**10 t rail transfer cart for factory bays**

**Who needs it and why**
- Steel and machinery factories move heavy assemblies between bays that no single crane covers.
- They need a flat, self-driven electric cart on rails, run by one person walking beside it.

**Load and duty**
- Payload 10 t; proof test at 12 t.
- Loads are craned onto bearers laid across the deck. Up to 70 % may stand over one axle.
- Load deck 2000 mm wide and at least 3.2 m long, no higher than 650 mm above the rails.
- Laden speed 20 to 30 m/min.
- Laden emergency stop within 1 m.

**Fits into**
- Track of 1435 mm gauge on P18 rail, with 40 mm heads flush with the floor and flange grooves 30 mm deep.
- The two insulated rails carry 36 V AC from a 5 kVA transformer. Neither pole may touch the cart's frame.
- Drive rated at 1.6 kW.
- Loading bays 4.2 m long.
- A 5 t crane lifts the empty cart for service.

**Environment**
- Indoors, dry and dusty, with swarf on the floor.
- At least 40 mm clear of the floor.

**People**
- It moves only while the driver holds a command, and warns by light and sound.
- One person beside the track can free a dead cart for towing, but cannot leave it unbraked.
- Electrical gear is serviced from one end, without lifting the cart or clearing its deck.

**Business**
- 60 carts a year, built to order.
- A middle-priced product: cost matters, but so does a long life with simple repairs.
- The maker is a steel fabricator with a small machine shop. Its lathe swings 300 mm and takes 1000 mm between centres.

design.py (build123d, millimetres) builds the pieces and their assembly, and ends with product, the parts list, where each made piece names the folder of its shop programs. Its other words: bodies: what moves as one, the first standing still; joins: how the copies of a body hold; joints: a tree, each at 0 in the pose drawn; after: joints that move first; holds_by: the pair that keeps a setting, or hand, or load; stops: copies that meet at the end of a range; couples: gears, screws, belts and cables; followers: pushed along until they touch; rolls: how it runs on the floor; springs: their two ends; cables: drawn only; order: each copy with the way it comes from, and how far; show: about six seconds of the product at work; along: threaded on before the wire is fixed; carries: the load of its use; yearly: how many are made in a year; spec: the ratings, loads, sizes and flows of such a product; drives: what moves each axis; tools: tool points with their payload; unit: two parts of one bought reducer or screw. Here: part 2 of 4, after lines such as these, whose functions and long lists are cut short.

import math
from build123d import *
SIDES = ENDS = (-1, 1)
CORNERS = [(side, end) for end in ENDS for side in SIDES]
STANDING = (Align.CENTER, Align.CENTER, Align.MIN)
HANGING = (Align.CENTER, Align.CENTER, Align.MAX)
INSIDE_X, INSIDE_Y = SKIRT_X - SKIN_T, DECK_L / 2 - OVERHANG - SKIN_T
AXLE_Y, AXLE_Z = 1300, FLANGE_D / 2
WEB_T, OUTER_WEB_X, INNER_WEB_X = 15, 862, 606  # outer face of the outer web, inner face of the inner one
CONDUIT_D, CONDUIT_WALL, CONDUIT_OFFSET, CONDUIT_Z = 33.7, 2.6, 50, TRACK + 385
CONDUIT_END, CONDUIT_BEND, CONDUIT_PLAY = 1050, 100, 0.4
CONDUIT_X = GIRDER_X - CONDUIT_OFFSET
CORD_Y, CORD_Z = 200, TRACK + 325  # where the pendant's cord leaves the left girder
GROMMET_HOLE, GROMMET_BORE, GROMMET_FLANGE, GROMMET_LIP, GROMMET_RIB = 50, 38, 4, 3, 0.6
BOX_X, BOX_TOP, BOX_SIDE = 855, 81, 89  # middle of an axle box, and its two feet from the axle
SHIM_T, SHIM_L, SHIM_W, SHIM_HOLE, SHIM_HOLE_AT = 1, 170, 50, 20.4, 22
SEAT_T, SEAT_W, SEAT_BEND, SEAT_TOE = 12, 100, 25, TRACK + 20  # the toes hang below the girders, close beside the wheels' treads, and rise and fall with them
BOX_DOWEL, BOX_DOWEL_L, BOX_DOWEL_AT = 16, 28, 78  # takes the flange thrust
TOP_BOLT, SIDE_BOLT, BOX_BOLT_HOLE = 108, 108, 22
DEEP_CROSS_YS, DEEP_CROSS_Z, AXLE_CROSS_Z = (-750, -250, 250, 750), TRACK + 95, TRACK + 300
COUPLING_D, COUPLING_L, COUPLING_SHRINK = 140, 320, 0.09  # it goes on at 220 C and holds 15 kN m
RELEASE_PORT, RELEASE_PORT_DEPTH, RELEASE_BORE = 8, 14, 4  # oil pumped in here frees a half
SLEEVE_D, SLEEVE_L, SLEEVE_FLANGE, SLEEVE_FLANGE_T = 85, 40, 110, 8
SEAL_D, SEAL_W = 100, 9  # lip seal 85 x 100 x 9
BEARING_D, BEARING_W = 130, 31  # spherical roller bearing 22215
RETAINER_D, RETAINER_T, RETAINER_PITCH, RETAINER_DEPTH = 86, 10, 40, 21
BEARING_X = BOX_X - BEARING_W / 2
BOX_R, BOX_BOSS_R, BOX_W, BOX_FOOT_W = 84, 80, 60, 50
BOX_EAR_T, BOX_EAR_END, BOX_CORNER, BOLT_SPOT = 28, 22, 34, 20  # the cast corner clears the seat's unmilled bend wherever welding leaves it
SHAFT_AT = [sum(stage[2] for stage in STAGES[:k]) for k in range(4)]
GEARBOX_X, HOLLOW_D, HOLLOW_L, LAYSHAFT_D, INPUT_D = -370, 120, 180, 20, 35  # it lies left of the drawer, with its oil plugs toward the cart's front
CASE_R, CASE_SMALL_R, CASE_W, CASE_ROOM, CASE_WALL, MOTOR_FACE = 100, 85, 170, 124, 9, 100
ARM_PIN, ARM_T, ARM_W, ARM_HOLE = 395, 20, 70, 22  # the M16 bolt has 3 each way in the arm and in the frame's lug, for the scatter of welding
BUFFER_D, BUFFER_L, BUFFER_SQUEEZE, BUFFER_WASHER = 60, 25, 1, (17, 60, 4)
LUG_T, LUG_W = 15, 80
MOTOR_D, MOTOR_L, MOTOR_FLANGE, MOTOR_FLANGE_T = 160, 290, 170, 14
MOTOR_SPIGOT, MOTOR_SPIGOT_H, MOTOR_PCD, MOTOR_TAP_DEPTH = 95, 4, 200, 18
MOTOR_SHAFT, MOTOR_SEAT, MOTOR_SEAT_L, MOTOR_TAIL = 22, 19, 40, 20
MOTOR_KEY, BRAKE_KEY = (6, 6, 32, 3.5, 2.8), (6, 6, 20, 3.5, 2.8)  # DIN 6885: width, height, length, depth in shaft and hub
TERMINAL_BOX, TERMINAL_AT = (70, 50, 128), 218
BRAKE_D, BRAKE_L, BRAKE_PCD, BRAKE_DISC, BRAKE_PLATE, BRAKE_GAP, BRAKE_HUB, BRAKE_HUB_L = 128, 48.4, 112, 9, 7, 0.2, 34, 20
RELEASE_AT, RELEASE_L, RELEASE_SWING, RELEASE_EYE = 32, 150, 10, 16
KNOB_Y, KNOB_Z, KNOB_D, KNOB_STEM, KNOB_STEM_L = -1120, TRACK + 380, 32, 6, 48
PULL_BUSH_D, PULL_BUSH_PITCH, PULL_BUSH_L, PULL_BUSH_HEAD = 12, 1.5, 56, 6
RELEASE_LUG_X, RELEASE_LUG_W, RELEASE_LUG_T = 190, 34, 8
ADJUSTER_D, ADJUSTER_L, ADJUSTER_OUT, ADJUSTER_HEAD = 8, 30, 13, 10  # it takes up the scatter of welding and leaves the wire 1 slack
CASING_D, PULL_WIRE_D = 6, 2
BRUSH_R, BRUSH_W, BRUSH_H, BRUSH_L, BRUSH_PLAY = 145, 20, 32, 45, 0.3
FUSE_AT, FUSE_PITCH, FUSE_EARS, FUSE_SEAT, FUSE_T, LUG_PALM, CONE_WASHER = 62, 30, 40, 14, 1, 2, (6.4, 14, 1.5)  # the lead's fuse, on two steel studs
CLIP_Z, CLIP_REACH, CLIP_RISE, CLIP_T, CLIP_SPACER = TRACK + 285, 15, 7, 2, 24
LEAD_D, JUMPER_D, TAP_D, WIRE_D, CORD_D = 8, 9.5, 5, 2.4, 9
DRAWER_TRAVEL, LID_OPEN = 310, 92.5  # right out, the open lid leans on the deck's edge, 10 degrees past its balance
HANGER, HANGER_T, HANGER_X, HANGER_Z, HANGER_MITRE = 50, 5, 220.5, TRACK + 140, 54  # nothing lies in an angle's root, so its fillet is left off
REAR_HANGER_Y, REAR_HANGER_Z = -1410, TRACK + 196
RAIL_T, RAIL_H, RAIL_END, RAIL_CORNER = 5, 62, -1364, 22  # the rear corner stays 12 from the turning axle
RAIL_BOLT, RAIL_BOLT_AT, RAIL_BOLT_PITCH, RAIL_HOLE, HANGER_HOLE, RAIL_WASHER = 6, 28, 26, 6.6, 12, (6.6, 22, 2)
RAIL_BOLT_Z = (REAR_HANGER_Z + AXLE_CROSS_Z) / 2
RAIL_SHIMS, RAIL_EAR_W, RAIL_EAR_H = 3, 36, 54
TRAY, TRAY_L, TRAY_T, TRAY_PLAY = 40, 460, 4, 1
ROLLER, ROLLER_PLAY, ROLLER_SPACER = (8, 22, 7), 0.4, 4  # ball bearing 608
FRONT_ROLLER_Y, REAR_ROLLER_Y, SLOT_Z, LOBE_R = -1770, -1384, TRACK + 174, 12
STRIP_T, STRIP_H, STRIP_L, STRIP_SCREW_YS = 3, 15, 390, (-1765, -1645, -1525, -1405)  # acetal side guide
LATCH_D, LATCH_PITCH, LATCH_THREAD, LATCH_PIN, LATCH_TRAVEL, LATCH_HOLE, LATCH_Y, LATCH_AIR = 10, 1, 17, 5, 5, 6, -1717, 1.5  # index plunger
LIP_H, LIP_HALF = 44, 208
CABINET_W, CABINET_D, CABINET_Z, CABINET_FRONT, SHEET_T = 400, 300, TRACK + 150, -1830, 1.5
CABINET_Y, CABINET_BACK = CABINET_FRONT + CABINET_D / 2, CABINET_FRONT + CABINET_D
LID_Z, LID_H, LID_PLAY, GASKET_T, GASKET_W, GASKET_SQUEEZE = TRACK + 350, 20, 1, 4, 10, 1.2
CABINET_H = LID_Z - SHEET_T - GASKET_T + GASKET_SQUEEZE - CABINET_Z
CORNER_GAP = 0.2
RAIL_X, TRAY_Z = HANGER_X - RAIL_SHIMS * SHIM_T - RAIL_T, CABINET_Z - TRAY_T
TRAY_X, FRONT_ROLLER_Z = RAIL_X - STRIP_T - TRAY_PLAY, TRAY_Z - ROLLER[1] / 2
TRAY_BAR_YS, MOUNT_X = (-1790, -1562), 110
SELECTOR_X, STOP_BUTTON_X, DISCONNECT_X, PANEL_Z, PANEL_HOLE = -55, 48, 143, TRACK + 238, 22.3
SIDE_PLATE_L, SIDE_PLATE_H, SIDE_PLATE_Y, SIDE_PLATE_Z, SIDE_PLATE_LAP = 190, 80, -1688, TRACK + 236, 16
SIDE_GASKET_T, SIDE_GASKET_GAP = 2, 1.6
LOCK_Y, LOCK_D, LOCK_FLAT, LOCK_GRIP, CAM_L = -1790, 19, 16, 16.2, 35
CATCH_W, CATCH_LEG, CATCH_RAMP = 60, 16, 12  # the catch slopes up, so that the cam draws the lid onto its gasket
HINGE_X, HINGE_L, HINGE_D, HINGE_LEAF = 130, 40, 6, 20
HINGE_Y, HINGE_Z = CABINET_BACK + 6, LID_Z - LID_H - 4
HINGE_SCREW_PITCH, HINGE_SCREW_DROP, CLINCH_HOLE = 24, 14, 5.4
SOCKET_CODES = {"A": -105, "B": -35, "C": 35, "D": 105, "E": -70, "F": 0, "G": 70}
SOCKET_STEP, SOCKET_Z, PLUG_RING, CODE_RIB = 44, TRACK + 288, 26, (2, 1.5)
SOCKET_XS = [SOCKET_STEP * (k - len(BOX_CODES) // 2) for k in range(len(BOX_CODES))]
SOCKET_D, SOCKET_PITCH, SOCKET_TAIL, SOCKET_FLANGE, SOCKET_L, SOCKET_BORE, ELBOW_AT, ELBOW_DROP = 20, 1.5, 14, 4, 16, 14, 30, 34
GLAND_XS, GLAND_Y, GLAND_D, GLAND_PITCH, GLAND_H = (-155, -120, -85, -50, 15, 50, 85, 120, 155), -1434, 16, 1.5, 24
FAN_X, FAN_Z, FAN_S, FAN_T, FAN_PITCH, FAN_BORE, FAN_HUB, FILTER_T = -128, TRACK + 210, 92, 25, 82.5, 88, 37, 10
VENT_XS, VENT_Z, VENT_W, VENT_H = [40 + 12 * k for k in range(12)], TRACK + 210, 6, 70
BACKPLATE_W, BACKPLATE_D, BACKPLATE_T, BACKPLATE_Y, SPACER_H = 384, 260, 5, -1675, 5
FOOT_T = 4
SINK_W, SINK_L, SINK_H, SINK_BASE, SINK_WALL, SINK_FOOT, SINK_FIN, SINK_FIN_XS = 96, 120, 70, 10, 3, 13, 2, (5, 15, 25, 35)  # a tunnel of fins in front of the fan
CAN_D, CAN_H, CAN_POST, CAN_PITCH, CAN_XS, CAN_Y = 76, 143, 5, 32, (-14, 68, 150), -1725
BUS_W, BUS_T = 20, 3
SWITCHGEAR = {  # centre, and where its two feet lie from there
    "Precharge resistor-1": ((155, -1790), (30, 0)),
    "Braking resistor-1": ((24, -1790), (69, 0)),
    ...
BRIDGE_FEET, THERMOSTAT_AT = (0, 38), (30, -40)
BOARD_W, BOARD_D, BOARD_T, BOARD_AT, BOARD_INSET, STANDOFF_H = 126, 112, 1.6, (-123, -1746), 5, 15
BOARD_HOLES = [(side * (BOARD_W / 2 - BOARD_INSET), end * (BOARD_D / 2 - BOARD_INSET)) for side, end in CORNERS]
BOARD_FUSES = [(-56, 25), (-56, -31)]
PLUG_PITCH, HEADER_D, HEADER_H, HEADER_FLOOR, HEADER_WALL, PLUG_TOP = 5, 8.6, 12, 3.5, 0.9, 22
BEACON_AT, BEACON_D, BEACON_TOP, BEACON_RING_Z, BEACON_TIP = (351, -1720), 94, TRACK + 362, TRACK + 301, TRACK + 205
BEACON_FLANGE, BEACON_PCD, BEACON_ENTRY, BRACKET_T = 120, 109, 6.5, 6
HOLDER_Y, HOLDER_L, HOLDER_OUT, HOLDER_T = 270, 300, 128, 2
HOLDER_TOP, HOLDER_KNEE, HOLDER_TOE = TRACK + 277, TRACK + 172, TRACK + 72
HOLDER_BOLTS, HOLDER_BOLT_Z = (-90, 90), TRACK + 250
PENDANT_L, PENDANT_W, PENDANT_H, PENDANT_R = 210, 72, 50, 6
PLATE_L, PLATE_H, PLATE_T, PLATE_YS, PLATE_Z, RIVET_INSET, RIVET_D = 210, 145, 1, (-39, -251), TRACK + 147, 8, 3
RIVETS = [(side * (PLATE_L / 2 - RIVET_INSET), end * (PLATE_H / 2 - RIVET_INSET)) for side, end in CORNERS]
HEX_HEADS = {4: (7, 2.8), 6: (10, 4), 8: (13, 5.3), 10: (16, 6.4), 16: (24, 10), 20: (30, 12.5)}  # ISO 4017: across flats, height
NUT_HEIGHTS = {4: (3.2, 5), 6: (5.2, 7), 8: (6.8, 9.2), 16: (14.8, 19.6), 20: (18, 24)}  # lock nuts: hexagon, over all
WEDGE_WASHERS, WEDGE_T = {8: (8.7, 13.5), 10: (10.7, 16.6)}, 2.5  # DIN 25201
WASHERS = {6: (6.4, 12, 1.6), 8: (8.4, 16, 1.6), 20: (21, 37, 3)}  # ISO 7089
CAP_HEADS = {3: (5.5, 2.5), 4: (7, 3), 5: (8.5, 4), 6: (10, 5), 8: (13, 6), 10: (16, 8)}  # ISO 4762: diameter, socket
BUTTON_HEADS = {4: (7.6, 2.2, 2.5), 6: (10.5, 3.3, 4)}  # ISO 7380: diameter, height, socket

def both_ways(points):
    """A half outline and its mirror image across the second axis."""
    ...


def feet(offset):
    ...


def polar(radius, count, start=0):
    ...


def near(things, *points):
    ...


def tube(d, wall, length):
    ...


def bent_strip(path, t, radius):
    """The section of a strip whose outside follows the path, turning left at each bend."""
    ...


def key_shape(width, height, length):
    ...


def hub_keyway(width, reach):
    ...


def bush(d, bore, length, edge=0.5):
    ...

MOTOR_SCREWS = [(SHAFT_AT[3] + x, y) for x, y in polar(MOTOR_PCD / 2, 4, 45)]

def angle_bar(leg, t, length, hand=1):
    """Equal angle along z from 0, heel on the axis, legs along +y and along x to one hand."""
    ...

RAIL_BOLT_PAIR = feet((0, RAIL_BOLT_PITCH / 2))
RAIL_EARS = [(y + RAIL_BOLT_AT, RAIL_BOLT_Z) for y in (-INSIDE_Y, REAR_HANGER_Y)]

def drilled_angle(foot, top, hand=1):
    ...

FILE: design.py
def make_rear_hanger():
    return drilled_angle(REAR_HANGER_Z, AXLE_CROSS_Z)


def make_rail_shim():
    with BuildPart() as shim:
        with BuildSketch():
            RectangleRounded(RAIL_EAR_W, RAIL_EAR_H, 3)
            with Locations(*RAIL_BOLT_PAIR):
                Circle(RAIL_HOLE / 2, mode=Mode.SUBTRACT)
        extrude(amount=SHIM_T)
    return shim.part


STRIP_SCREWS = [(y, TRAY_Z + STRIP_H / 2) for y in STRIP_SCREW_YS]


def make_drawer_rail():
    """The tray's rear roller runs in its slot, whose ends stop the drawer; its lobe carries the front roller, and two ears are bolted to the hangers."""
    top, ear_top = HANGER_Z + RAIL_H, RAIL_BOLT_Z + RAIL_EAR_H / 2
    front_ear, rear_ear = RAIL_EARS[0][0] + RAIL_EAR_W / 2, RAIL_EARS[1][0] - RAIL_EAR_W / 2
    ears = [(RAIL_END, ear_top), (rear_ear, ear_top), (rear_ear, top), (front_ear, top), (front_ear, ear_top), (-INSIDE_Y, ear_top)]
    with BuildPart() as rail:
        with BuildSketch() as outline:
            Polygon((-INSIDE_Y, FRONT_ROLLER_Z), (FRONT_ROLLER_Y + LOBE_R, FRONT_ROLLER_Z), (FRONT_ROLLER_Y + LOBE_R, HANGER_Z), (RAIL_END - RAIL_CORNER, HANGER_Z),
                    (RAIL_END, HANGER_Z + RAIL_CORNER), *ears, align=None)
            fillet(near(outline.vertices(), *ears), 5)
            with Locations(*RAIL_EARS), Locations(*RAIL_BOLT_PAIR):
                Circle(RAIL_HOLE / 2, mode=Mode.SUBTRACT)
            with Locations((FRONT_ROLLER_Y, FRONT_ROLLER_Z)):
                Circle(LOBE_R)
                Circle(ROLLER[0] / 2, mode=Mode.SUBTRACT)
            with Locations((REAR_ROLLER_Y - DRAWER_TRAVEL / 2, SLOT_Z + ROLLER_PLAY / 2)):
                SlotCenterToCenter(DRAWER_TRAVEL, ROLLER[1] + ROLLER_PLAY, mode=Mode.SUBTRACT)
            with Locations((LATCH_Y, SLOT_Z)):
                Circle(LATCH_D / 2, mode=Mode.SUBTRACT)  # the right rail takes the latch
            with Locations(*STRIP_SCREWS):
                Circle(3 / 2, mode=Mode.SUBTRACT)
        extrude(amount=RAIL_T / 2, both=True)
    return rail.part


STRIP_Y = sum(STRIP_SCREW_YS) / len(STRIP_SCREW_YS)
STRIP_HOLES, STRIP_SINK = [(y - STRIP_Y, 0) for y in STRIP_SCREW_YS], 7.1


def make_guide_strip():
    with BuildPart() as strip:
        with BuildSketch():
            RectangleRounded(STRIP_L, STRIP_H, 2)
        extrude(amount=STRIP_T)
        with Locations((0, 0, STRIP_T)), Locations(*STRIP_HOLES):
            CounterSinkHole(3.4 / 2, STRIP_SINK / 2, counter_sink_angle=90)
    return strip.part


ROLLER_HOLE_AT, LATCH_HOLE_AT = [(0, SLOT_Z - TRAY_Z, CABINET_FRONT + TRAY_L - y) for y in (REAR_ROLLER_Y, LATCH_Y)]
ROLLER_HOLE = 8.2


def tray_side(hand):
    with BuildPart() as bar:
        add(angle_bar(TRAY, TRAY_T, TRAY_L, hand))
        with Locations(Plane(ROLLER_HOLE_AT, z_dir=(1, 0, 0))):
            Hole(ROLLER_HOLE / 2)
    return bar.part


def make_left_tray_side():
    return tray_side(1)


def make_right_tray_side():
    with BuildPart() as bar:
        add(tray_side(-1))
        with Locations(Plane(LATCH_HOLE_AT, z_dir=(1, 0, 0))):
            Hole(LATCH_HOLE / 2)
    return bar.part


def make_tray_bar():
    with BuildPart() as bar:
        Box(2 * (TRAY_X - TRAY), TRAY, TRAY_T)
        with GridLocations(2 * MOUNT_X, 0, 2, 1):
            Hole(6.6 / 2)
    return bar.part


def make_tray_lip():
    with BuildPart() as lip:
        with BuildSketch():
            Polygon(*both_ways([(LIP_HALF - LIP_H + TRAY_T, -LIP_H), (LIP_HALF, -TRAY_T), (LIP_HALF, 0)]), align=None)
        extrude(amount=TRAY_T / 2, both=True)
    return lip.part


def pan(width, depth, height):
    """A folded pan, open upward, with relieved corners; its front and back overlap the edges of its sides. The corners are welded shut before coating."""
    t, bend = SHEET_T, 2 * SHEET_T
    with BuildPart() as sheet:
        extrude(Plane.XZ * bent_strip([(-width / 2, height), (-width / 2, 0), (width / 2, 0), (width / 2, height)], t, t), amount=depth / 2 - bend, both=True)
        extrude(Plane.YZ * bent_strip([(-depth / 2, height), (-depth / 2, 0), (depth / 2, 0), (depth / 2, height)], t, t), amount=width / 2 - bend, both=True)
        with Locations((0, 0, bend + t)):
            with GridLocations(0, depth - t, 1, 2):
                Box(width, t, height - bend - t, align=STANDING)
            with GridLocations(width - t, 0, 2, 1):
                Box(t, depth - 2 * (t + CORNER_GAP), height - bend - t, align=STANDING)
    return sheet.part


MOUNTS = [(side * MOUNT_X, y) for y in TRAY_BAR_YS for side in SIDES]
SIDE_SCREWS = [(side * (SIDE_PLATE_L - SIDE_PLATE_LAP) / 2, end * (SIDE_PLATE_H - SIDE_PLATE_LAP) / 2) for side, end in CORNERS]
FAN_SCREWS = [(side * FAN_PITCH / 2, end * FAN_PITCH / 2) for side, end in CORNERS]
HINGE_SCREWS = [(side * HINGE_X + end * HINGE_SCREW_PITCH / 2, HINGE_Z - HINGE_SCREW_DROP) for side, end in CORNERS]


def make_control_box():
    with BuildPart() as box:
        add(pan(CABINET_W, CABINET_D, CABINET_H))
        with Locations(*[(x, y - CABINET_Y) for x, y in MOUNTS]):
            Hole(6.6 / 2, SHEET_T)
        with BuildSketch(Plane.XZ.offset(CABINET_D / 2)), Locations(*[(x, PANEL_Z - CABINET_Z) for x in (SELECTOR_X, STOP_BUTTON_X, DISCONNECT_X)]):
            Circle(PANEL_HOLE / 2)
        extrude(amount=-SHEET_T, mode=Mode.SUBTRACT)
        with BuildSketch(Plane.XZ.offset(-CABINET_D / 2)):
            with Locations(*[(x, SOCKET_Z - CABINET_Z) for x in SOCKET_XS]):
                Circle(SOCKET_D / 2 + 0.2)
            with Locations((FAN_X, FAN_Z - CABINET_Z)):
                Circle(FAN_BORE / 2)
                with Locations(*FAN_SCREWS):
                    Circle(4.5 / 2)
            with Locations(*[(x, VENT_Z - CABINET_Z) for x in VENT_XS]):
                SlotOverall(VENT_H, VENT_W, rotation=90)
            with Locations(*[(x, z - CABINET_Z) for x, z in HINGE_SCREWS]):
                Circle(CLINCH_HOLE / 2)
        extrude(amount=SHEET_T, mode=Mode.SUBTRACT)
        with BuildSketch(Plane.YZ.offset(CABINET_W / 2)), Locations((SIDE_PLATE_Y - CABINET_Y, SIDE_PLATE_Z - CABINET_Z)):
            RectangleRounded(SIDE_PLATE_L - 2 * SIDE_PLATE_LAP, SIDE_PLATE_H - 2 * SIDE_PLATE_LAP, 6)
            with Locations(*SIDE_SCREWS):
                Circle(4.5 / 2)
        extrude(amount=-SHEET_T, mode=Mode.SUBTRACT)
    return box.part


LID_W, LID_D = CABINET_W + 2 * (SHEET_T + LID_PLAY), CABINET_D + 2 * (SHEET_T + LID_PLAY)


def make_box_lid():
    with BuildPart() as lid:
        add(pan(LID_W, LID_D, LID_H))
        with BuildSketch(), Locations((0, LOCK_Y - CABINET_Y)):
            Circle(LOCK_D / 2 + 0.1)
            Rectangle(LOCK_FLAT + 0.2, 2 * LOCK_D, mode=Mode.INTERSECT)
        extrude(amount=SHEET_T, mode=Mode.SUBTRACT)
    return lid.part


def make_lid_gasket():
    with BuildPart() as gasket:
        with BuildSketch():
            RectangleRounded(CABINET_W + 1, CABINET_D + 1, 2)
            RectangleRounded(CABINET_W - 2 * GASKET_W, CABINET_D - 2 * GASKET_W, 5, mode=Mode.SUBTRACT)
        extrude(amount=GASKET_T)
    return gasket.part


CATCH_PATH = [polar(CATCH_LEG, 1, CATCH_RAMP)[0], (0, 0), (0, -CATCH_LEG)]
CATCH_Z = LID_Z - LOCK_GRIP + SHEET_T / math.cos(math.radians(CATCH_RAMP)) - (LOCK_Y - CAM_L - CABINET_FRONT - SHEET_T) * math.tan(math.radians(CATCH_RAMP))  # its underside meets the cam's tip


def make_lock_catch():
    with BuildPart() as catch:
        extrude(bent_strip(CATCH_PATH, SHEET_T, SHEET_T), amount=CATCH_W / 2, both=True)
    return catch.part


def side_plate_outline():
    with BuildSketch() as outline:
        RectangleRounded(SIDE_PLATE_L, SIDE_PLATE_H, 4)
        with Locations(*SIDE_SCREWS):
            Circle(4.5 / 2, mode=Mode.SUBTRACT)
    return outline.sketch


def make_side_plate():
    with BuildPart() as plate:
        extrude(side_plate_outline(), amount=SHEET_T)
    return plate.part


def make_side_gasket():
    with BuildPart() as gasket:
        with BuildSketch():
            add(side_plate_outline())
            RectangleRounded(SIDE_PLATE_L - 2 * SIDE_PLATE_LAP, SIDE_PLATE_H - 2 * SIDE_PLATE_LAP, 6, mode=Mode.SUBTRACT)
        extrude(amount=SIDE_GASKET_T)
    return gasket.part


SWITCHGEAR_FEET = {name: [(x + u, y + v) for u, v in feet(offset)] for name, ((x, y), offset) in SWITCHGEAR.items()}
STANDOFFS = [(BOARD_AT[0] + x, BOARD_AT[1] + y) for x, y in BOARD_HOLES]


def make_backplate():
    with BuildPart() as plate:
        with BuildSketch():
            RectangleRounded(BACKPLATE_W, BACKPLATE_D, 6)
            for d, spots in ((6.6, MOUNTS), (5, sum(SWITCHGEAR_FEET.values(), [])), (3, STANDOFFS)):
                with Locations(*[(x, y - BACKPLATE_Y) for x, y in spots]):
                    Circle(d / 2, mode=Mode.SUBTRACT)
        extrude(amount=-BACKPLATE_T)
    return plate.part


def sink_outline():
    """It stands on the feet of its outer walls, with its fins hanging down."""
    under, wall = SINK_H - SINK_BASE, SINK_W / 2
    fins = [corner for x in SINK_FIN_XS for corner in ((x - SINK_FIN / 2, under), (x - SINK_FIN / 2, 1), (x + SINK_FIN / 2, 1), (x + SINK_FIN / 2, under))]
    return both_ways([*fins, (wall - SINK_WALL, under), (wall - SINK_WALL, 0), (wall + SINK_FOOT, 0), (wall + SINK_FOOT, FOOT_T), (wall, FOOT_T), (wall, SINK_H)])


def make_heat_sink():
    with BuildPart() as sink:
        with BuildSketch(Plane.XZ):
            Polygon(*sink_outline(), align=None)
        extrude(amount=SINK_L / 2, both=True)
        with Locations(*feet(SWITCHGEAR["Heat sink-1"][1])):
            Hole(5.5 / 2)
        with Locations(*feet(BRIDGE_FEET)):
            Hole(5 / 2)
        with Locations(THERMOSTAT_AT):
            Hole(4 / 2)
    return sink.part


def make_bus_bar():
    with BuildPart() as bar:
        with BuildSketch():
            RectangleRounded(CAN_XS[-1] - CAN_XS[0] + BUS_W, BUS_W, 3)
            with Locations(*[(x - CAN_XS[1], 0) for x in CAN_XS]):
                Circle(6.6 / 2, mode=Mode.SUBTRACT)
        extrude(amount=BUS_T)
    return bar.part


def make_control_board():
    with BuildPart() as board:
        with BuildSketch():
            Rectangle(BOARD_W, BOARD_D)
            with Locations(*BOARD_HOLES):
                Circle(3.2 / 2, mode=Mode.SUBTRACT)
            with Locations(*BOARD_FUSES):
                Circle(2.7 / 2, mode=Mode.SUBTRACT)  # pegs of the fuse holders
        extrude(amount=BOARD_T)
    return board.part


# ---- Pendant holder and data plates. The holder's x points away from the web.

HOLDER_PATH = [(0, HOLDER_TOP), (0, HOLDER_TOE), (HOLDER_OUT, HOLDER_KNEE), (HOLDER_OUT, HOLDER_TOP)]
TROUGH_L = HOLDER_L - 2 * HOLDER_T


def make_holder_trough():
    with BuildPart() as trough:
        extrude(bent_strip(HOLDER_PATH, HOLDER_T, HOLDER_T), amount=TROUGH_L / 2, both=True)
        with Locations(*[Plane((0, HOLDER_BOLT_Z, y), z_dir=(-1, 0, 0)) for y in HOLDER_BOLTS]):
            Hole(9 / 2, HOLDER_T)
        with Locations(Plane((HOLDER_DRAIN[0], HOLDER_DRAIN[1], 0), z_dir=(HOLDER_KNEE - HOLDER_TOE, -HOLDER_OUT, 0))):
            Hole(8 / 2, HOLDER_T)
    return trough.part


HOLDER_DRAIN = (HOLDER_OUT / 6, HOLDER_TOE + (HOLDER_KNEE - HOLDER_TOE) / 6)


def make_holder_end():
    with BuildPart() as plate:
        with BuildSketch() as outline:
            Polygon(*HOLDER_PATH, align=None)
            fillet(near(outline.vertices(), *HOLDER_PATH[1:3]), 2 * HOLDER_T)
        extrude(amount=HOLDER_T / 2, both=True)
    return plate.part


def make_data_plate():
    with BuildPart() as plate:
        with BuildSketch():
            RectangleRounded(PLATE_L, PLATE_H, 3)
            with Locations(*RIVETS):
                Circle(RIVET_D / 2 + 0.2, mode=Mode.SUBTRACT)
        extrude(amount=PLATE_T)
    return plate.part


# ---- Standard parts


def hexagon(across_flats, height):
    with BuildPart() as prism:
        with BuildSketch():
            RegularPolygon(across_flats / 2, 6, major_radius=False)
        extrude(amount=height)
    return prism.part


def make_hex_bolt(d, length):
    with BuildPart() as bolt:
        add(hexagon(*HEX_HEADS[d]))
        Cylinder(d / 2, length, align=HANGING)
    return bolt.part


def make_cap_screw(d, length):
    head, socket = CAP_HEADS[d]
    with BuildPart() as screw:
        Cylinder(head / 2, d, align=STANDING)
        Cylinder(d / 2, length, align=HANGING)
        with Locations((0, 0, 0.45 * d)):
            add(hexagon(socket, d), mode=Mode.SUBTRACT)
    return screw.part


def make_button_screw(d, length):
    head, height, socket = BUTTON_HEADS[d]
    with BuildPart() as screw:
        Cone(head / 2, d / 2, height, align=STANDING)
        Cylinder(d / 2, length, align=HANGING)
        with Locations((0, 0, 0.4 * height)):
            add(hexagon(socket, height), mode=Mode.SUBTRACT)
    return screw.part


def make_nut(d):
    """With a nylon insert."""
    across, (body, height) = HEX_HEADS[d][0], NUT_HEIGHTS[d]
    with BuildPart() as nut:
        add(hexagon(across, body))
        with Locations((0, 0, body)):
            Cone(0.47 * across, 0.4 * across, height - body, align=STANDING)
        Hole(d / 2)
    return nut.part


def make_clinch_nut():
    with BuildPart() as nut:
        Cylinder(7.9 / 2, 2, align=STANDING)
        Cylinder(CLINCH_HOLE / 2, 0.9, align=HANGING)
        Hole(4 / 2)
    return nut.part


def flat_ring(bore, outside, t):
    return tube(outside, (outside - bore) / 2, t)


def make_washer(d):
    return flat_ring(*WASHERS[d])


def make_wedge_washer(d):
    return flat_ring(*WEDGE_WASHERS[d], WEDGE_T)


def make_cone_washer():
    """Drawn pressed flat."""
    return flat_ring(*CONE_WASHER)


def make_buffer_washer():
    return flat_ring(*BUFFER_WASHER)


def make_rail_washer():
    return flat_ring(*RAIL_WASHER)


def make_buffer():
    return flat_ring(16.5, BUFFER_D, BUFFER_L)


def make_roller_spacer():
    return flat_ring(ROLLER[0] + 0.2, 12, ROLLER_SPACER)


def make_clip_spacer():
    return flat_ring(5.3, 10, CLIP_SPACER)


def make_plain_nut(d):
    with BuildPart() as nut:
        add(hexagon(HEX_HEADS[d][0], NUT_HEIGHTS[d][0]))
        Hole(d / 2)
    return nut.part


def make_strip_screw():
    with BuildPart() as screw:
        Cone(3 / 2, 6.7 / 2, 1.85, align=HANGING)
        Cylinder(3 / 2, 6, align=HANGING)
        with Locations((0, 0, -1.3)):
            add(hexagon(2, 2), mode=Mode.SUBTRACT)
    return screw.part


def make_port_plug():
    with BuildPart() as plug:
        Cylinder(RELEASE_PORT / 2, 8, align=HANGING)
        with Locations((0, 0, -3)):
            add(hexagon(4, 3), mode=Mode.SUBTRACT)
    return plug.part


def make_latch_body():
    with BuildPart() as body:
        add(hexagon(13, 6))
        Cylinder(LATCH_D / 2, LATCH_THREAD, align=HANGING)
        Hole(LATCH_PIN / 2 + 0.03)
    return body.part


def make_latch_pin():
    tip, pin = -LATCH_THREAD - LATCH_TRAVEL, LATCH_PIN / 2
    with BuildPart() as plunger:
        with BuildSketch(Plane.XZ) as section:
            Polygon((0, tip), (pin - 0.4, tip), (pin, tip + 0.4), (pin, 6.3), (6.5, 6.3), (6.5, 13), (10.5, 18), (10.5, 26.3), (0, 26.3), align=None)
            fillet(near(section.vertices(), (10.5, 26.3)), 6)
        revolve(axis=Axis.Z)
    return plunger.part


def make_latch_nut():
    with BuildPart() as nut:
        add(hexagon(HEX_HEADS[LATCH_D][0], 5))
        Hole(LATCH_D / 2)
    return nut.part


def make_dowel():
    with BuildPart() as dowel:
        Cylinder(BOX_DOWEL / 2, BOX_DOWEL_L, align=STANDING)
        chamfer(dowel.edges().filter_by(GeomType.CIRCLE), 1.6)
    return dowel.part


def make_drive_rivet():
    with BuildPart() as rivet:
        Cone(2.7, 1.2, 1.8, align=STANDING)
        Cylinder(RIVET_D / 2 + 0.02, 8, align=HANGING)
    return rivet.part


def make_key(width, height, length):
    return key_shape(width, height, length)


def rolling_row(bore, outside, width, play):
    """The ring that a bearing's balls or rollers sweep."""
    section = (outside - bore) / 2
    with BuildPart() as row, Locations((0, 0, width / 2)):
        Torus((bore + section) / 2, 0.26 * section + play)
    return row.part


def make_inner_ring(bore, outside, width):
    with BuildPart() as ring:
        add(tube(bore + 0.32 * (outside - bore), 0.16 * (outside - bore), width))
        add(rolling_row(bore, outside, width, 0.03), mode=Mode.SUBTRACT)
    return ring.part


def make_outer_ring(bore, outside, width):
    """With its balls or rollers, which run on the inner ring."""
    race = bore + 0.32 * (outside - bore) + 0.06
    with BuildPart() as ring:
        add(tube(outside, (outside - race) / 2, width))
        chamfer(ring.edges().filter_by(GeomType.CIRCLE).group_by(SortBy.RADIUS)[-1], 0.5)
        with Locations((0, 0, 0), (0, 0, width)):
            Cylinder((bore + 0.7 * (outside - bore)) / 2, 2, mode=Mode.SUBTRACT)
        add(rolling_row(bore, outside, width, 0))
    return ring.part


def make_lip_seal():
    outside, lip = SEAL_D / 2, SLEEVE_D / 2 - 0.2
    with BuildPart() as seal:
        with BuildSketch(Plane.XZ):
            Polygon((outside, 0), (outside, SEAL_W), (lip + 1, SEAL_W), (lip + 1, 4), (lip, 2.5), (lip + 1, 1), (lip + 3, 1), (lip + 3, SEAL_W - 2), (outside - 2, SEAL_W - 2), (outside - 2, 0), align=None)
        revolve(axis=Axis.Z)
    return seal.part


def make_grease_nipple():
    with BuildPart() as nipple:
        add(hexagon(11, 3))
        with BuildSketch(Plane.XZ):
            Polygon((0, -5.5), (5, -5.5), (5, 0), (3, 0), (3, 3), (2.45, 4.4), (2.45, 5.8), (3.25, 6.8), (3.25, 7.9), (1.6, 10.5), (0, 10.5), align=None)
        revolve(axis=Axis.Z)
    return nipple.part


def make_grommet(hole, bore):
    """Pushed into a hole or a tube's end as far as its flange, where three barbed ribs grip."""
    with BuildPart() as grommet:
        Cylinder(hole / 2, WEB_T, align=STANDING)
        Cylinder(hole / 2 + GROMMET_FLANGE, GROMMET_LIP, align=HANGING)
        with Locations(*[(0, 0, 2 + 4 * k) for k in range(3)]):
            Cone(hole / 2 + GROMMET_RIB, hole / 2, 3, align=STANDING)
        Hole(bore / 2)
    return grommet.part


def make_p_clip():
    """Its screw stands on the origin, its eye toward +x."""
    with BuildPart() as clip:
        with BuildSketch(Plane.XZ):
            with Locations((-6, 0)):
                Rectangle(CLIP_REACH + 6, CLIP_T, align=Align.MIN)
            with Locations((CLIP_REACH, CLIP_RISE + 0.1)):
                Circle(CLIP_RISE)
                Circle(LEAD_D / 2, mode=Mode.SUBTRACT)
        extrude(amount=6, both=True)
        Hole(5.3 / 2)
    return clip.part


def make_cable_lug():
    with BuildPart() as lug:
        with BuildSketch(), Locations((0, 7)):
            SlotOverall(26, 12, rotation=90)
        extrude(amount=LUG_PALM)
        with BuildSketch(Plane.XZ.offset(-12)), Locations((0, 4.6)):
            Circle(4.5)
        extrude(amount=-18)
        Hole(6.4 / 2)
    return lug.part


FUSE_STUDS = feet((0, FUSE_PITCH / 2))


def make_fuse_holder():
    """Each stud has a steel collar, so that its nut presses on metal only; cheeks at both ends keep the lugs from turning."""
    with BuildPart() as holder:
        Box(24, FUSE_PITCH + 34, FUSE_SEAT - 3, align=STANDING)
        fillet(holder.edges().filter_by(Axis.Z), 2)
        with GridLocations(16.2, FUSE_PITCH + 27, 2, 2):
            Box(4, 7, FUSE_SEAT + 6, align=STANDING)
        with BuildSketch():
            SlotCenterToCenter(FUSE_EARS, 12)
            with GridLocations(FUSE_EARS, 0, 2, 1):
                Circle(5.5 / 2, mode=Mode.SUBTRACT)
        extrude(amount=FOOT_T)
        with Locations(*FUSE_STUDS):
            Cylinder(14 / 2, FUSE_SEAT, align=STANDING)
            Cylinder(6 / 2, FUSE_SEAT + 13, align=STANDING)
    return holder.part


def make_brush_fuse():
    with BuildPart() as fuse:
        Box(12, FUSE_PITCH + 12, FUSE_T, align=STANDING)
        with Locations((0, 0, -2)):
            Box(12, 14, 8, align=STANDING)
        with Locations(*FUSE_STUDS):
            Hole(6.2 / 2)
    return fuse.part


def make_carbon_brush():
    with BuildPart() as brush:
        Box(BRUSH_W, BRUSH_H, BRUSH_L, align=STANDING)
        chamfer(brush.faces().sort_by(Axis.Z)[-1].edges(), 1)
    return brush.part


def make_gland():
    with BuildPart() as gland:
        add(hexagon(22, 14))
        Cylinder(GLAND_D / 2, 8, align=HANGING)
        with Locations((0, 0, 14)):
            Cone(10.5, 7, GLAND_H - 14, align=STANDING)
        Hole(CORD_D / 2)
    return gland.part


def connector_nose(code, play):
    """The part of a plug that enters its socket; its flat keys it, and its rib codes it."""
    with BuildPart() as nose:
        with BuildSketch(Plane.XY.offset(SOCKET_FLANGE)):
            Circle(SOCKET_BORE / 2 + play)
            split(bisect_by=Plane.XZ.offset(SOCKET_BORE / 2 - 1.5 + play), keep=Keep.BOTTOM)
            Rectangle(CODE_RIB[0] + 2 * play, SOCKET_BORE / 2 + CODE_RIB[1] + play, SOCKET_CODES[code], align=(Align.CENTER, Align.MIN))
        extrude(amount=SOCKET_L - SOCKET_FLANGE)
    return nose.part


def make_socket(code):
    with BuildPart() as socket:
        add(hexagon(24, SOCKET_FLANGE))
        Cylinder(SOCKET_D / 2, SOCKET_L, align=STANDING)
        Cylinder(SOCKET_D / 2, SOCKET_TAIL, align=HANGING)
        add(connector_nose(code, 0.1), mode=Mode.SUBTRACT)
    return socket.part


def make_socket_nut():
    with BuildPart() as nut:
        add(hexagon(24, 5))
        Hole(SOCKET_D / 2)
    return nut.part


def make_elbow_plug(code):
    """With its bayonet ring; the lead leaves toward -y."""
    with BuildPart() as body:
        with Locations((0, 0, SOCKET_FLANGE + 1)):
            Cylinder(PLUG_RING / 2, SOCKET_L, align=STANDING)
            Cylinder(SOCKET_D / 2 + 0.1, SOCKET_L - SOCKET_FLANGE - 1, align=STANDING, mode=Mode.SUBTRACT)
        add(connector_nose(code, 0))
        with Locations((0, 0, SOCKET_L)):
            Cylinder(20 / 2, ELBOW_AT + 10 - SOCKET_L, align=STANDING)
        fillet(body.faces().sort_by(Axis.Z)[-1].edges(), 2)
        with Locations(Plane((0, 0, ELBOW_AT), z_dir=(0, -1, 0))):
            Cylinder(15 / 2, ELBOW_DROP, align=STANDING)
    return body.part


def make_fan_frame():
    with BuildPart() as frame:
        with BuildSketch():
            RectangleRounded(FAN_S, FAN_S, 4)
            Circle(FAN_BORE / 2, mode=Mode.SUBTRACT)
            with Locations(*FAN_SCREWS):
                Circle(4.3 / 2, mode=Mode.SUBTRACT)
        extrude(amount=FAN_T)
        with Locations((0, 0, FAN_T)):
            Cylinder(FAN_HUB / 2, 3, align=HANGING)
            Box(FAN_BORE + 1, 4, 3, align=HANGING)
            Box(4, FAN_BORE + 1, 3, align=HANGING)
    return frame.part


def make_fan_rotor():
    """Flat blades."""
    with BuildPart() as rotor:
        with Locations((0, 0, FAN_T / 2 - 1.5)):
            Cylinder(FAN_HUB / 2, FAN_T - 3.4)
            with PolarLocations(FAN_HUB / 2 - 3, 7):
                Box((FAN_BORE - FAN_HUB) / 2, 22, 1.2, rotation=(50, 0, 0), align=(Align.MIN, Align.CENTER, Align.CENTER))
    return rotor.part

def make_fan_filter():
    """A guard whose bars hold a filter mat; the mat is left off."""
    with BuildPart() as guard:
        with BuildSketch():
            RectangleRounded(FAN_S + 4, FAN_S + 4, 5)
            with GridLocations(8, 0, 10, 1):
                Rectangle(6, FAN_PITCH - 11, mode=Mode.SUBTRACT)
            with Locations(*FAN_SCREWS):
                Circle(4.5 / 2, mode=Mode.SUBTRACT)
        extrude(amount=FILTER_T)
        Cylinder(FAN_BORE / 2, FILTER_T - 3, align=STANDING, mode=Mode.SUBTRACT)
    return guard.part


def make_plate_spacer():
    return tube(12, 2.8, SPACER_H)


def make_standoff():
    with BuildPart() as standoff:
        add(hexagon(5.5, STANDOFF_H))
        Cylinder(3 / 2, 6, align=HANGING)
        with Locations((0, 0, STANDOFF_H)):
            Hole(3 / 2, 7)
    return standoff.part


# ---- Motor and brake. z runs from the mounting face toward the tail, y is up.

MOTOR_KEY_AT = -MOTOR_SPIGOT_H - MOTOR_SEAT_L / 2
TERMINAL_TOP = MOTOR_D / 2 - 8 + TERMINAL_BOX[1]
TERMINALS = [TERMINAL_AT + k * SOCKET_STEP for k in (-1, 0, 1)]  # two for the armature, one for the brake
BRAKE_KEY_AT = MOTOR_L + 2 + BRAKE_KEY[2] / 2
BRAKE_SCREWS = polar(BRAKE_PCD / 2, 3, 270)


def make_motor_stator():
    with BuildPart() as stator:
        with BuildSketch():
            RectangleRounded(MOTOR_FLANGE, MOTOR_FLANGE, 14)
            with Locations(*polar(MOTOR_PCD / 2, 4, 45)):
                Circle(9 / 2, mode=Mode.SUBTRACT)
        extrude(amount=MOTOR_FLANGE_T)
        Cylinder(MOTOR_SPIGOT / 2 - 0.02, MOTOR_SPIGOT_H - 0.5, align=HANGING)
        Cylinder(MOTOR_D / 2, MOTOR_L, align=STANDING)
        chamfer(stator.faces().sort_by(Axis.Z)[-1].edges(), 6)
        with Locations((0, 0, TERMINAL_AT)):
            Cylinder(MOTOR_D / 2 + 2, 70)  # band over the brush windows
            with Locations((0, TERMINAL_TOP)):
                Box(*TERMINAL_BOX, align=(Align.CENTER, Align.MAX, Align.CENTER))
        with Locations(*[Plane((0, TERMINAL_TOP, z), z_dir=(0, 1, 0)) for z in TERMINALS]):
            Hole(SOCKET_D / 2, SOCKET_TAIL + 4)
        with Locations((0, 0, MOTOR_L / 2)):
            Cylinder(51, MOTOR_L - 50, mode=Mode.SUBTRACT)
        Hole(MOTOR_SHAFT / 2 + 0.03)
        with Locations((0, 0, MOTOR_L)), Locations(*BRAKE_SCREWS):
            Hole(6 / 2, 16)
    return stator.part


def make_motor_rotor():
    shoulder = 0.5 - MOTOR_SPIGOT_H
    steps = [(MOTOR_SEAT - 0.02, -MOTOR_SPIGOT_H - MOTOR_SEAT_L, shoulder), (MOTOR_SHAFT, shoulder, MOTOR_L), (100, 45, 190), (70, 205, 250), (MOTOR_TAIL, MOTOR_L, MOTOR_L + BRAKE_HUB_L + 4)]
    with BuildPart() as rotor:
        for d, low, high in steps:
            with Locations((0, 0, low)):
                Cylinder(d / 2, high - low, align=STANDING)
        chamfer(rotor.faces().sort_by(Axis.Z)[0].edges(), 1)
        for key, seat, middle in ((MOTOR_KEY, MOTOR_SEAT, MOTOR_KEY_AT), (BRAKE_KEY, MOTOR_TAIL, BRAKE_KEY_AT)):
            with Locations((seat / 2 - key[3], 0, middle)):
                add(key_shape(*key[:3]), mode=Mode.SUBTRACT)
    return rotor.part


def make_brake_body():
    low = BRAKE_DISC + BRAKE_PLATE + BRAKE_GAP
    with BuildPart() as body:
        with Locations((0, 0, low)):
            Cylinder(BRAKE_D / 2, BRAKE_L - low, align=STANDING)
        chamfer(body.faces().sort_by(Axis.Z)[-1].edges(), 1.3)
        with Locations(Plane((0, 0, RELEASE_AT), z_dir=(0, 1, 0))):
            Cylinder(8 / 2, BRAKE_D + 20)  # trunnions of the hand release
        with Locations(*BRAKE_SCREWS):
            Cylinder(10 / 2, low + 1, align=STANDING)
            Hole(6.4 / 2)
        Hole(BRAKE_HUB / 2 + 0.5)
    return body.part


def make_brake_lever():
    """A yoke on the trunnions, with its arm toward the cart's front and an eye for the release cable."""
    inside = BRAKE_D / 2 + 4
    with BuildPart() as lever:
        with BuildSketch(Plane.XY.offset(RELEASE_AT)):
            Circle(inside + 4)
            Circle(inside, mode=Mode.SUBTRACT)
            split(bisect_by=Plane.YZ.offset(10), keep=Keep.BOTTOM)
        extrude(amount=8, both=True)
        with Locations(Plane((-inside - 2, 0, RELEASE_AT), z_dir=(-1, 0, 0))):
            Cylinder(10 / 2, RELEASE_L - inside - 2, align=STANDING)
        with Locations((-RELEASE_L, 0, RELEASE_AT)):
            Cylinder(RELEASE_EYE / 2, RELEASE_EYE)
            Hole(PULL_WIRE_D / 2 + 0.5)
        with Locations(Plane((0, 0, RELEASE_AT), z_dir=(0, 1, 0))):
            Hole(8.1 / 2)
    return lever.part


def make_brake_plate():
    with BuildPart() as plate:
        with Locations((0, 0, BRAKE_DISC)):
            Cylinder(BRAKE_D / 2 - 0.5, BRAKE_PLATE, align=STANDING)
        Hole(BRAKE_HUB / 2 + 0.5)
        with Locations(*BRAKE_SCREWS):
            Hole(10.4 / 2)
    return plate.part


def make_brake_disc():
    with BuildPart() as disc:
        Cylinder(BRAKE_PCD / 2 - 6, BRAKE_DISC, align=STANDING)
        Cylinder(BRAKE_HUB / 2, BRAKE_HUB_L, align=STANDING)
        Hole(MOTOR_TAIL / 2)
        add(hub_keyway(BRAKE_KEY[0], MOTOR_TAIL / 2 + BRAKE_KEY[4]), mode=Mode.SUBTRACT)
    return disc.part


def make_release_bush():
    """z = 0 bears on the web; the cable's casing is crimped into its tail."""
    with BuildPart() as guide:
        add(hexagon(17, PULL_BUSH_HEAD))
        Cylinder(PULL_BUSH_D / 2, WEB_T, align=HANGING)
        Cylinder(PULL_BUSH_D / 2 - 1, PULL_BUSH_L, align=HANGING)
        Hole(KNOB_STEM / 2 + 0.05)
    return guide.part


def make_release_knob():
    with BuildPart() as knob:
        with Locations((0, 0, PULL_BUSH_HEAD)):
            Cylinder(KNOB_STEM / 2, KNOB_STEM_L, align=HANGING)
            Cylinder(KNOB_STEM, KNOB_D / 2, align=STANDING)
            with Locations((0, 0, KNOB_D * 3 / 4)):
                Sphere(KNOB_D / 2)
    return knob.part


def make_release_adjuster():
    with BuildPart() as adjuster:
        add(hexagon(10, ADJUSTER_HEAD))
        Cylinder(ADJUSTER_D / 2, ADJUSTER_L, align=HANGING)
        with Locations((0, 0, ADJUSTER_HEAD)):
            CounterBoreHole(PULL_WIRE_D / 2 + 0.5, CASING_D / 2 + 0.1, ADJUSTER_HEAD - 2)
    return adjuster.part


# ---- Panel devices. z = 0 is the panel's front, y is up.


def make_selector_head():
    with BuildPart() as head:
        Cylinder(15, 9, align=STANDING)
        chamfer(head.faces().sort_by(Axis.Z)[-1].edges(), 1.5)
        Cylinder(11, 16, align=HANGING)
        with Locations((0, 0, 9)):
            Hole(11.65, 7)
    return head.part


def make_selector_handle():
    with BuildPart() as handle:
        with Locations((0, 0, 2)):
            Cylinder(11.5, 7.5, align=STANDING)
        with BuildSketch(Plane.XY.offset(9.3)):
            RectangleRounded(8, 27, 3.5)
        extrude(amount=15.7, taper=3)
    return handle.part


def make_panel_nut():
    with BuildPart() as nut:
        with BuildSketch(Plane.XY.offset(-SHEET_T)):
            Circle(14.3)
            Circle(11, mode=Mode.SUBTRACT)
            with PolarLocations(14.6, 12):
                Circle(1.2, mode=Mode.SUBTRACT)
        extrude(amount=-5)
    return nut.part


def make_contact_block():
    with BuildPart() as block:
        with Locations((0, 0, -12)):
            Box(30, 34, 8, align=HANGING)
            Hole(11, 4)
        with Locations((0, 0, -20)):
            Box(20, 40, 25, align=HANGING)
        with Locations((0, 0, -45)), GridLocations(0, 30, 1, 2):
            Cylinder(2.9, 2)  # terminal screws
    return block.part


def make_stop_button_body():
    with BuildPart() as body:
        Cylinder(14.75, 11, align=STANDING)
        fillet(body.faces().sort_by(Axis.Z)[-1].edges(), 1.2)
        Cylinder(11, 16, align=HANGING)
        with Locations((0, 0, 11)):
            Hole(9.15, 6)
    return body.part


def make_stop_button_head():
    with BuildPart() as head:
        with Locations((0, 0, 16)):
            Cylinder(20, 13, align=STANDING)
        fillet(head.faces().sort_by(Axis.Z)[-1].edges(), 7)
        with Locations((0, 0, 10)):
            Cylinder(9, 7, align=STANDING)
    return head.part


AUX_BLOCK, AUX_AT, AUX_PITCH = (10, 30, 20), (-37, 0, -50), 20  # the disconnect's auxiliary contact, on its left side


def make_disconnect_body():
    with BuildPart() as body:
        with Locations((0, 0, -SHEET_T)):
            Box(64, 56, 60, align=HANGING)
            fillet(body.edges().filter_by(Axis.Z), 6)
            Cylinder(11, 10, align=STANDING)
        Cylinder(5, 25, align=STANDING)
        with Locations(*[Plane((x, 28, -45), z_dir=(0, 1, 0)) for x in (-18, 18)]):
            Cylinder(4, 12, align=STANDING)
            add(hexagon(13, 6))
        with Locations(AUX_AT):
            Box(*AUX_BLOCK)
        with Locations(Plane(AUX_AT, x_dir=(0, 1, 0), z_dir=(-1, 0, 0))), GridLocations(AUX_PITCH, 0, 2, 1):
            Cylinder(2.9, AUX_BLOCK[0] / 2 + 1, align=STANDING)  # terminal screws
    return body.part


def make_disconnect_collar():
    return bush(30, 22, 10, 1)


def make_disconnect_knob():
    with BuildPart() as knob:
        with BuildSketch(Plane.XZ) as section:
            Polygon((5, 15), (13, 15), (15, 34), (29, 42), (29, 56), (11, 56), (11, 53), (0, 53), (0, 30), (5, 30), align=None)
            fillet(near(section.vertices(), (29, 56)), 8)
            fillet(near(section.vertices(), (15, 34), (29, 42)), 4)
        revolve(axis=Axis.Z)
    return knob.part


def make_disconnect_cap():
    with BuildPart() as cap:
        with Locations((0, 0, 53)):
            Cylinder(11, 3.5, align=STANDING)
        chamfer(cap.faces().sort_by(Axis.Z)[-1].edges(), 0.5)
    return cap.part


def make_lock_barrel():
    with BuildPart() as barrel:
        Cylinder(LOCK_D / 2, 16, align=HANGING)
        Box(LOCK_D, LOCK_FLAT, 32, mode=Mode.INTERSECT)
        Cylinder(23 / 2, 2.5, align=STANDING)
        chamfer(barrel.faces().sort_by(Axis.Z)[-1].edges(), 1)
        Hole(13.1 / 2)
    return barrel.part


def make_lock_plug():
    with BuildPart() as plug:
        with Locations((0, 0, 2.5)):
            Cylinder(13 / 2, LOCK_GRIP + 2.5, align=HANGING)
            Box(2.3, 7.8, 28, mode=Mode.SUBTRACT)
        with BuildSketch(Plane.XY.offset(-LOCK_GRIP)), Locations((-8, 0)):
            RectangleRounded(CAM_L + 8, 16, 5, align=(Align.MIN, Align.CENTER))
        extrude(amount=-2)
    return plug.part


def make_lock_nut():
    with BuildPart() as nut:
        with Locations((0, 0, -SHEET_T - 3)):
            add(hexagon(22, 3))
        Hole(LOCK_D / 2)
    return nut.part


def hinge_leaf(face, way):
    """One leaf of the cranked lid hinge, about its pin: x points backward and y up; the leaf lies on the wall at x = face."""
    with BuildPart() as leaf:
        with Locations((face, way * (HINGE_D / 2 + 1))):
            Box(SHEET_T, HINGE_LEAF - HINGE_D / 2 - 1, HINGE_L, align=(Align.MIN, Align.MIN if way > 0 else Align.MAX, Align.CENTER))
        with BuildSketch():
            Circle(HINGE_D / 2)
            Polygon((0, 0), (face, way * (HINGE_D / 2 + 1)), (face, way * (HINGE_D / 2 + 3)), (face + SHEET_T, way * (HINGE_D / 2 + 3)), (0, way * HINGE_D / 2), align=None)
        extrude(amount=HINGE_L / 2, both=True)
    return leaf.part


def make_fixed_leaf():
    with BuildPart() as leaf:
        add(hinge_leaf(CABINET_BACK - HINGE_Y, -1))
        Box(20, HINGE_D + 2, HINGE_L / 2 + 0.2, mode=Mode.SUBTRACT)
        Cylinder(1.5, HINGE_L)
        with Locations(*[Plane((0, -HINGE_SCREW_DROP, side * HINGE_SCREW_PITCH / 2), z_dir=(1, 0, 0)) for side in SIDES]):
            Hole(4.5 / 2)
    return leaf.part


def make_lid_leaf():
    with BuildPart() as leaf:
        add(hinge_leaf(CABINET_Y + LID_D / 2 - HINGE_Y, 1))
        with Locations(*[(0, 0, side * HINGE_L / 2) for side in SIDES]):
            Box(20, HINGE_D + 2, HINGE_L / 2, mode=Mode.SUBTRACT)
        Hole(1.55)
    return leaf.part


# ---- Switchgear, each standing on its feet

STUD_H = 12
STUDS = {  # height of the top, and the power terminals on it
    "Breaker": (50, [(-13.5, 31), (13.5, 31), (-13.5, -31), (13.5, -31)]),
    "Rectifier": (30, [(-10, 20), (-10, -20), (10, 20), (10, -20)]),
    "Controller": (54, [(-36, -24), (36, 24), (-40, 24), (-14, 24)]),
    "Main contactor": (70, [(-13, 0), (13, 0)]),
}
CAN_POSTS = feet((0, CAN_PITCH / 2))
PLUS, MINUS = 0, 1
FUSE_TOP, THERMOSTAT_H = 62, 12
RESISTORS = {"Precharge": ((46, 28, 16), [(-18, 0), (18, 0)]), "Braking": ((124, 30, 40), [(44, 0), (56, 0)])}  # body, terminals


def foot_plate(offset):
    with BuildPart() as plate:
        with BuildSketch():
            SlotCenterPoint((0, 0), offset, 13)
            with Locations(*feet(offset)):
                Circle(5.5 / 2, mode=Mode.SUBTRACT)
        extrude(amount=FOOT_T)
    return plate.part


def feet_and_studs(name):
    top, studs = STUDS[name]
    with BuildPart() as fittings:
        add(foot_plate(BRIDGE_FEET if name == "Rectifier" else SWITCHGEAR[f"{name}-1"][1]))
        with Locations(*[(x, y, top) for x, y in studs]):
            Cylinder(3, STUD_H, align=STANDING)
            add(hexagon(10, 5))
    return fittings.part


def make_breaker():
    with BuildPart() as breaker:
        Box(54, 80, STUDS["Breaker"][0], align=STANDING)
        Box(54, 45, 68, align=STANDING)
        Box(44, 8, 78, align=STANDING)
        add(feet_and_studs("Breaker"))
    return breaker.part


def make_rectifier():
    with BuildPart() as bridge:
        Box(40, 62, STUDS["Rectifier"][0], align=STANDING)
        fillet(bridge.edges().filter_by(Axis.Z), 3)
        add(feet_and_studs("Rectifier"))
    return bridge.part


def make_capacitor():
    with BuildPart() as capacitor:
        Cylinder(CAN_D / 2, CAN_H, align=STANDING)
        Cylinder(CAN_D / 2 + 1.5, 16, align=STANDING)
        add(foot_plate(SWITCHGEAR["Capacitor-1"][1]))
        with Locations(*CAN_POSTS):
            Cylinder(17 / 2, CAN_H + CAN_POST, align=STANDING)
            with Locations((0, 0, CAN_H + CAN_POST)):
                Hole(6 / 2, 10)
    return capacitor.part


CONTROLLER_SOCKETS = {"signals": (0, -24), "chopper": (34, -24)}


def make_controller():
    with BuildPart() as controller:
        Box(106, 90, STUDS["Controller"][0], align=STANDING)
        with Locations((0, 0, 30)), GridLocations(10, 90, 10, 2):
            Box(5, 12, 48, mode=Mode.SUBTRACT)  # cooling ribs
        with Locations((0, 0, STUDS["Controller"][0])), Locations(*CONTROLLER_SOCKETS.values()):
            Box(24, 10, STUD_H, align=STANDING)
        add(feet_and_studs("Controller"))
    return controller.part


def make_main_contactor():
    with BuildPart() as unit:
        Cylinder(20, 45, align=STANDING)
        with Locations((0, 0, 45)):
            Box(46, 40, STUDS["Main contactor"][0] - 45, align=STANDING)
        add(feet_and_studs("Main contactor"))
    return unit.part


def make_control_fuse():
    with BuildPart() as holder:
        Box(36, 26, FUSE_TOP, align=STANDING)
        with Locations((0, 0, FUSE_TOP)), GridLocations(18, 16, 2, 2):
            Cylinder(3, 2)  # terminal screws
        add(foot_plate(SWITCHGEAR["Control fuse-1"][1]))
    return holder.part


def make_resistor(name):
    (length, width, height), terminals = RESISTORS[name]
    with BuildPart() as resistor:
        Box(length, width, height, align=STANDING)
        with Locations((0, 0, height)):
            with GridLocations(0, 5, 1, 5):
                Box(length, 2, 6, mode=Mode.SUBTRACT)  # cooling ribs
            with Locations(*terminals):
                Cylinder(2, 8)
        add(foot_plate(SWITCHGEAR[f"{name} resistor-1"][1]))
    return resistor.part


def make_thermostat():
    with BuildPart() as thermostat:
        add(hexagon(16, 3))
        Cylinder(15 / 2, THERMOSTAT_H, align=STANDING)
        Cylinder(4 / 2, 6, align=HANGING)
    return thermostat.part


def plug_nose(poles, play):
    """The part of a plug that enters its header; the groove on one side keys it."""
    with BuildPart() as nose:
        with BuildSketch(Plane.XY.offset(HEADER_FLOOR)):
            Rectangle(poles * PLUG_PITCH + 2 * play, HEADER_D - 2 * HEADER_WALL - 0.2 + 2 * play)
            with Locations((0, HEADER_D / 2 - HEADER_WALL)):
                Rectangle(1.6 - 2 * play, 3 - 2 * play, mode=Mode.SUBTRACT)
        extrude(amount=HEADER_H - HEADER_FLOOR)
    return nose.part


def make_header(poles):
    with BuildPart() as header:
        Box(poles * PLUG_PITCH + 2, HEADER_D, HEADER_H, align=STANDING)
        add(plug_nose(poles, 0.1), mode=Mode.SUBTRACT)
    return header.part


def make_plug(poles):
    with BuildPart() as body:
        add(plug_nose(poles, 0))
        with Locations((0, -2, HEADER_H)):
            Box(poles * PLUG_PITCH, HEADER_D + 4, PLUG_TOP - HEADER_H, align=STANDING)
        with Locations((0, 0, PLUG_TOP)), GridLocations(PLUG_PITCH, 0, poles, 1):
            Hole(3 / 2, 7)  # for the wires
        with Locations(Plane.XZ.offset(HEADER_D / 2 + 4) * Pos(0, PLUG_TOP - 5)), GridLocations(PLUG_PITCH, 0, poles, 1):
            Hole(4 / 2, 3)  # for their screws
    return body.part


# ---- Beacon, hanging from z = 0, and pendant


def make_beacon_base():
    with BuildPart() as base:
        Cylinder(BEACON_FLANGE / 2, 5, align=HANGING)
        Cylinder(BEACON_D / 2, BEACON_TOP - BEACON_RING_Z, align=HANGING)
        with Locations(*polar(BEACON_PCD / 2, 3, 90)):
            Hole(4.5 / 2)
        with Locations((0, 0, -8)):
            Cylinder(BEACON_D / 2 - 3, BEACON_TOP - BEACON_RING_Z - 12, align=HANGING, mode=Mode.SUBTRACT)
        with GridLocations(2 * BEACON_ENTRY, 0, 2, 1):
            Cylinder(CORD_D / 2, 8, align=HANGING, mode=Mode.SUBTRACT)  # two entries, as the front beacon feeds the rear one, whose blind plug is left off
    return base.part


def make_beacon_lens():
    r, top, tip = BEACON_D / 2, BEACON_RING_Z - BEACON_TOP, BEACON_TIP - BEACON_TOP
    with BuildPart() as lens:
        with BuildSketch(Plane.XZ) as section:
            Polygon((0, tip), (r - 4, tip), (r - 1, top - 15), (r + 2, top - 15), (r + 2, top), (r - 4, top), (r - 7, tip + 3), (0, tip + 3), align=None)
            fillet(near(section.vertices(), (r - 4, tip)), 24)
            fillet(near(section.vertices(), (r - 7, tip + 3)), 21)
        revolve(axis=Axis.Z)
    return lens.part


def make_pendant():
    """Along z, with its buttons toward +y and its cord at +z."""
    with BuildPart() as pendant:
        with BuildSketch():
            RectangleRounded(PENDANT_W, PENDANT_H, PENDANT_R)
        extrude(amount=PENDANT_L / 2, both=True)
        with Locations((0, 0, PENDANT_L / 2)):
            Cone(12, 7, 20, align=STANDING)
        with Locations(Plane((0, PENDANT_H / 2), x_dir=(0, 0, 1), z_dir=(0, 1, 0))), GridLocations(38, 0, 5, 1):
            Cylinder(13, 6, align=STANDING)  # start, forward, reverse, speed, stop
    return pendant.part


# ---- Places

UP, DOWN, LEFT, RIGHT, FRONT, BACK = (0, 0, 1), (0, 0, -1), (-1, 0, 0), (1, 0, 0), (0, -1, 0), (0, 1, 0)
FLIP = Rot(180, 0, 0)


def place(origin, x_dir, z_dir):
    return Location(Plane(origin, x_dir=x_dir, z_dir=z_dir))


def facing(origin, way):
    return place(origin, RIGHT if way[0] == 0 else BACK, way)


def lengthwise(x, end=1, y=0, z=0):
    """Upright in a plane along the track, with the piece's x toward that end."""
    return place((x, y, z), (0, end, 0), (end, 0, 0))


def crosswise(y, side=1, x=0, z=0):
    """Upright in a plane across the track, with the piece's x toward that side."""
    return place((x, y, z), (side, 0, 0), (0, -side, 0))


def on_axle(side, end, x):
    return place((side * x, end * AXLE_Y, AXLE_Z), BACK, (side, 0, 0))


def copies(piece, places):
    return [spot * piece for spot in places]


def pattern(bases, points, z=0):
    return [base * Pos(x, y, z) for base in bases for x, y in points]


def raised(places, z):
    return pattern(places, [(0, 0)], z)


AXLES, HALF_AXLES = [on_axle(1, end, 0) for end in ENDS], [on_axle(side, end, 0) for side, end in CORNERS]
COUPLINGS = raised(AXLES, -COUPLING_L / 2)
SHAFTS = pattern([on_axle(1, -1, GEARBOX_X)], [(at, 0) for at in SHAFT_AT])
MOTOR = SHAFTS[3] * Pos(0, 0, MOTOR_FACE)
BRAKE = MOTOR * Pos(0, 0, MOTOR_L)
RELEASE_LUG = lengthwise(RELEASE_LUG_X, 1, BRAKE.position.Y - RELEASE_L, AXLE_Z)
ADJUSTER = RELEASE_LUG * Pos(0, 0, RELEASE_LUG_T / 2 + ADJUSTER_OUT)
KNOB = lengthwise(OUTER_WEB_X, 1, KNOB_Y, KNOB_Z)
ARM = place((GEARBOX_X, ARM_PIN - AXLE_Y, AXLE_Z), BACK, UP)
BUFFER_TOP = ARM_T / 2 + BUFFER_L - BUFFER_SQUEEZE
BUFFER_WASHERS = [ARM * FLIP * Pos(0, 0, BUFFER_TOP), ARM * Pos(0, 0, BUFFER_TOP + LUG_T)]
INNER_COVERS = [on_axle(side, end, BOX_X - BOX_W / 2) * FLIP for side, end in CORNERS]
OUTER_COVERS = [on_axle(side, end, BOX_X + BOX_W / 2) for side, end in CORNERS]
AXLE_BEARINGS = [on_axle(side, end, BEARING_X) for side, end in CORNERS]
RETAINERS = raised(AXLE_BEARINGS, BEARING_W)
RETAINER_WASHERS = pattern(RETAINERS, feet((0, RETAINER_PITCH / 2)), RETAINER_T)
MOTOR_WASHERS = pattern(SHAFTS[:1], MOTOR_SCREWS, MOTOR_FACE + MOTOR_FLANGE_T)
CONDUIT_MOUTHS = [facing((side * CONDUIT_X, end * CONDUIT_END, z), (0, -end, 0)) for side, end, z in [*[(*corner, CONDUIT_Z) for corner in CORNERS], (-1, -1, CORD_Z)]]
BOX_BOLTS = [spot for side, end in CORNERS for spot in (  # on the ear's face; z points away from the seat
    facing((side * BOX_X, end * (AXLE_Y + TOP_BOLT), AXLE_Z + BOX_TOP - BOX_EAR_T), DOWN),
    facing((side * BOX_X, end * (AXLE_Y - BOX_SIDE + BOX_EAR_T), AXLE_Z - SIDE_BOLT), (0, end, 0)))]
BOX_WASHERS = [spot * FLIP * Pos(0, 0, BOX_EAR_T + SHIM_T + SEAT_T) for spot in BOX_BOLTS]
SHIMS = [spot for side, end in CORNERS for spot in (
    place((side * BOX_X, end * (AXLE_Y + TOP_BOLT), AXLE_Z + BOX_TOP), (0, end, 0), UP),
    place((side * BOX_X, end * (AXLE_Y - BOX_SIDE), AXLE_Z - SIDE_BOLT), DOWN, (0, -end, 0)))]
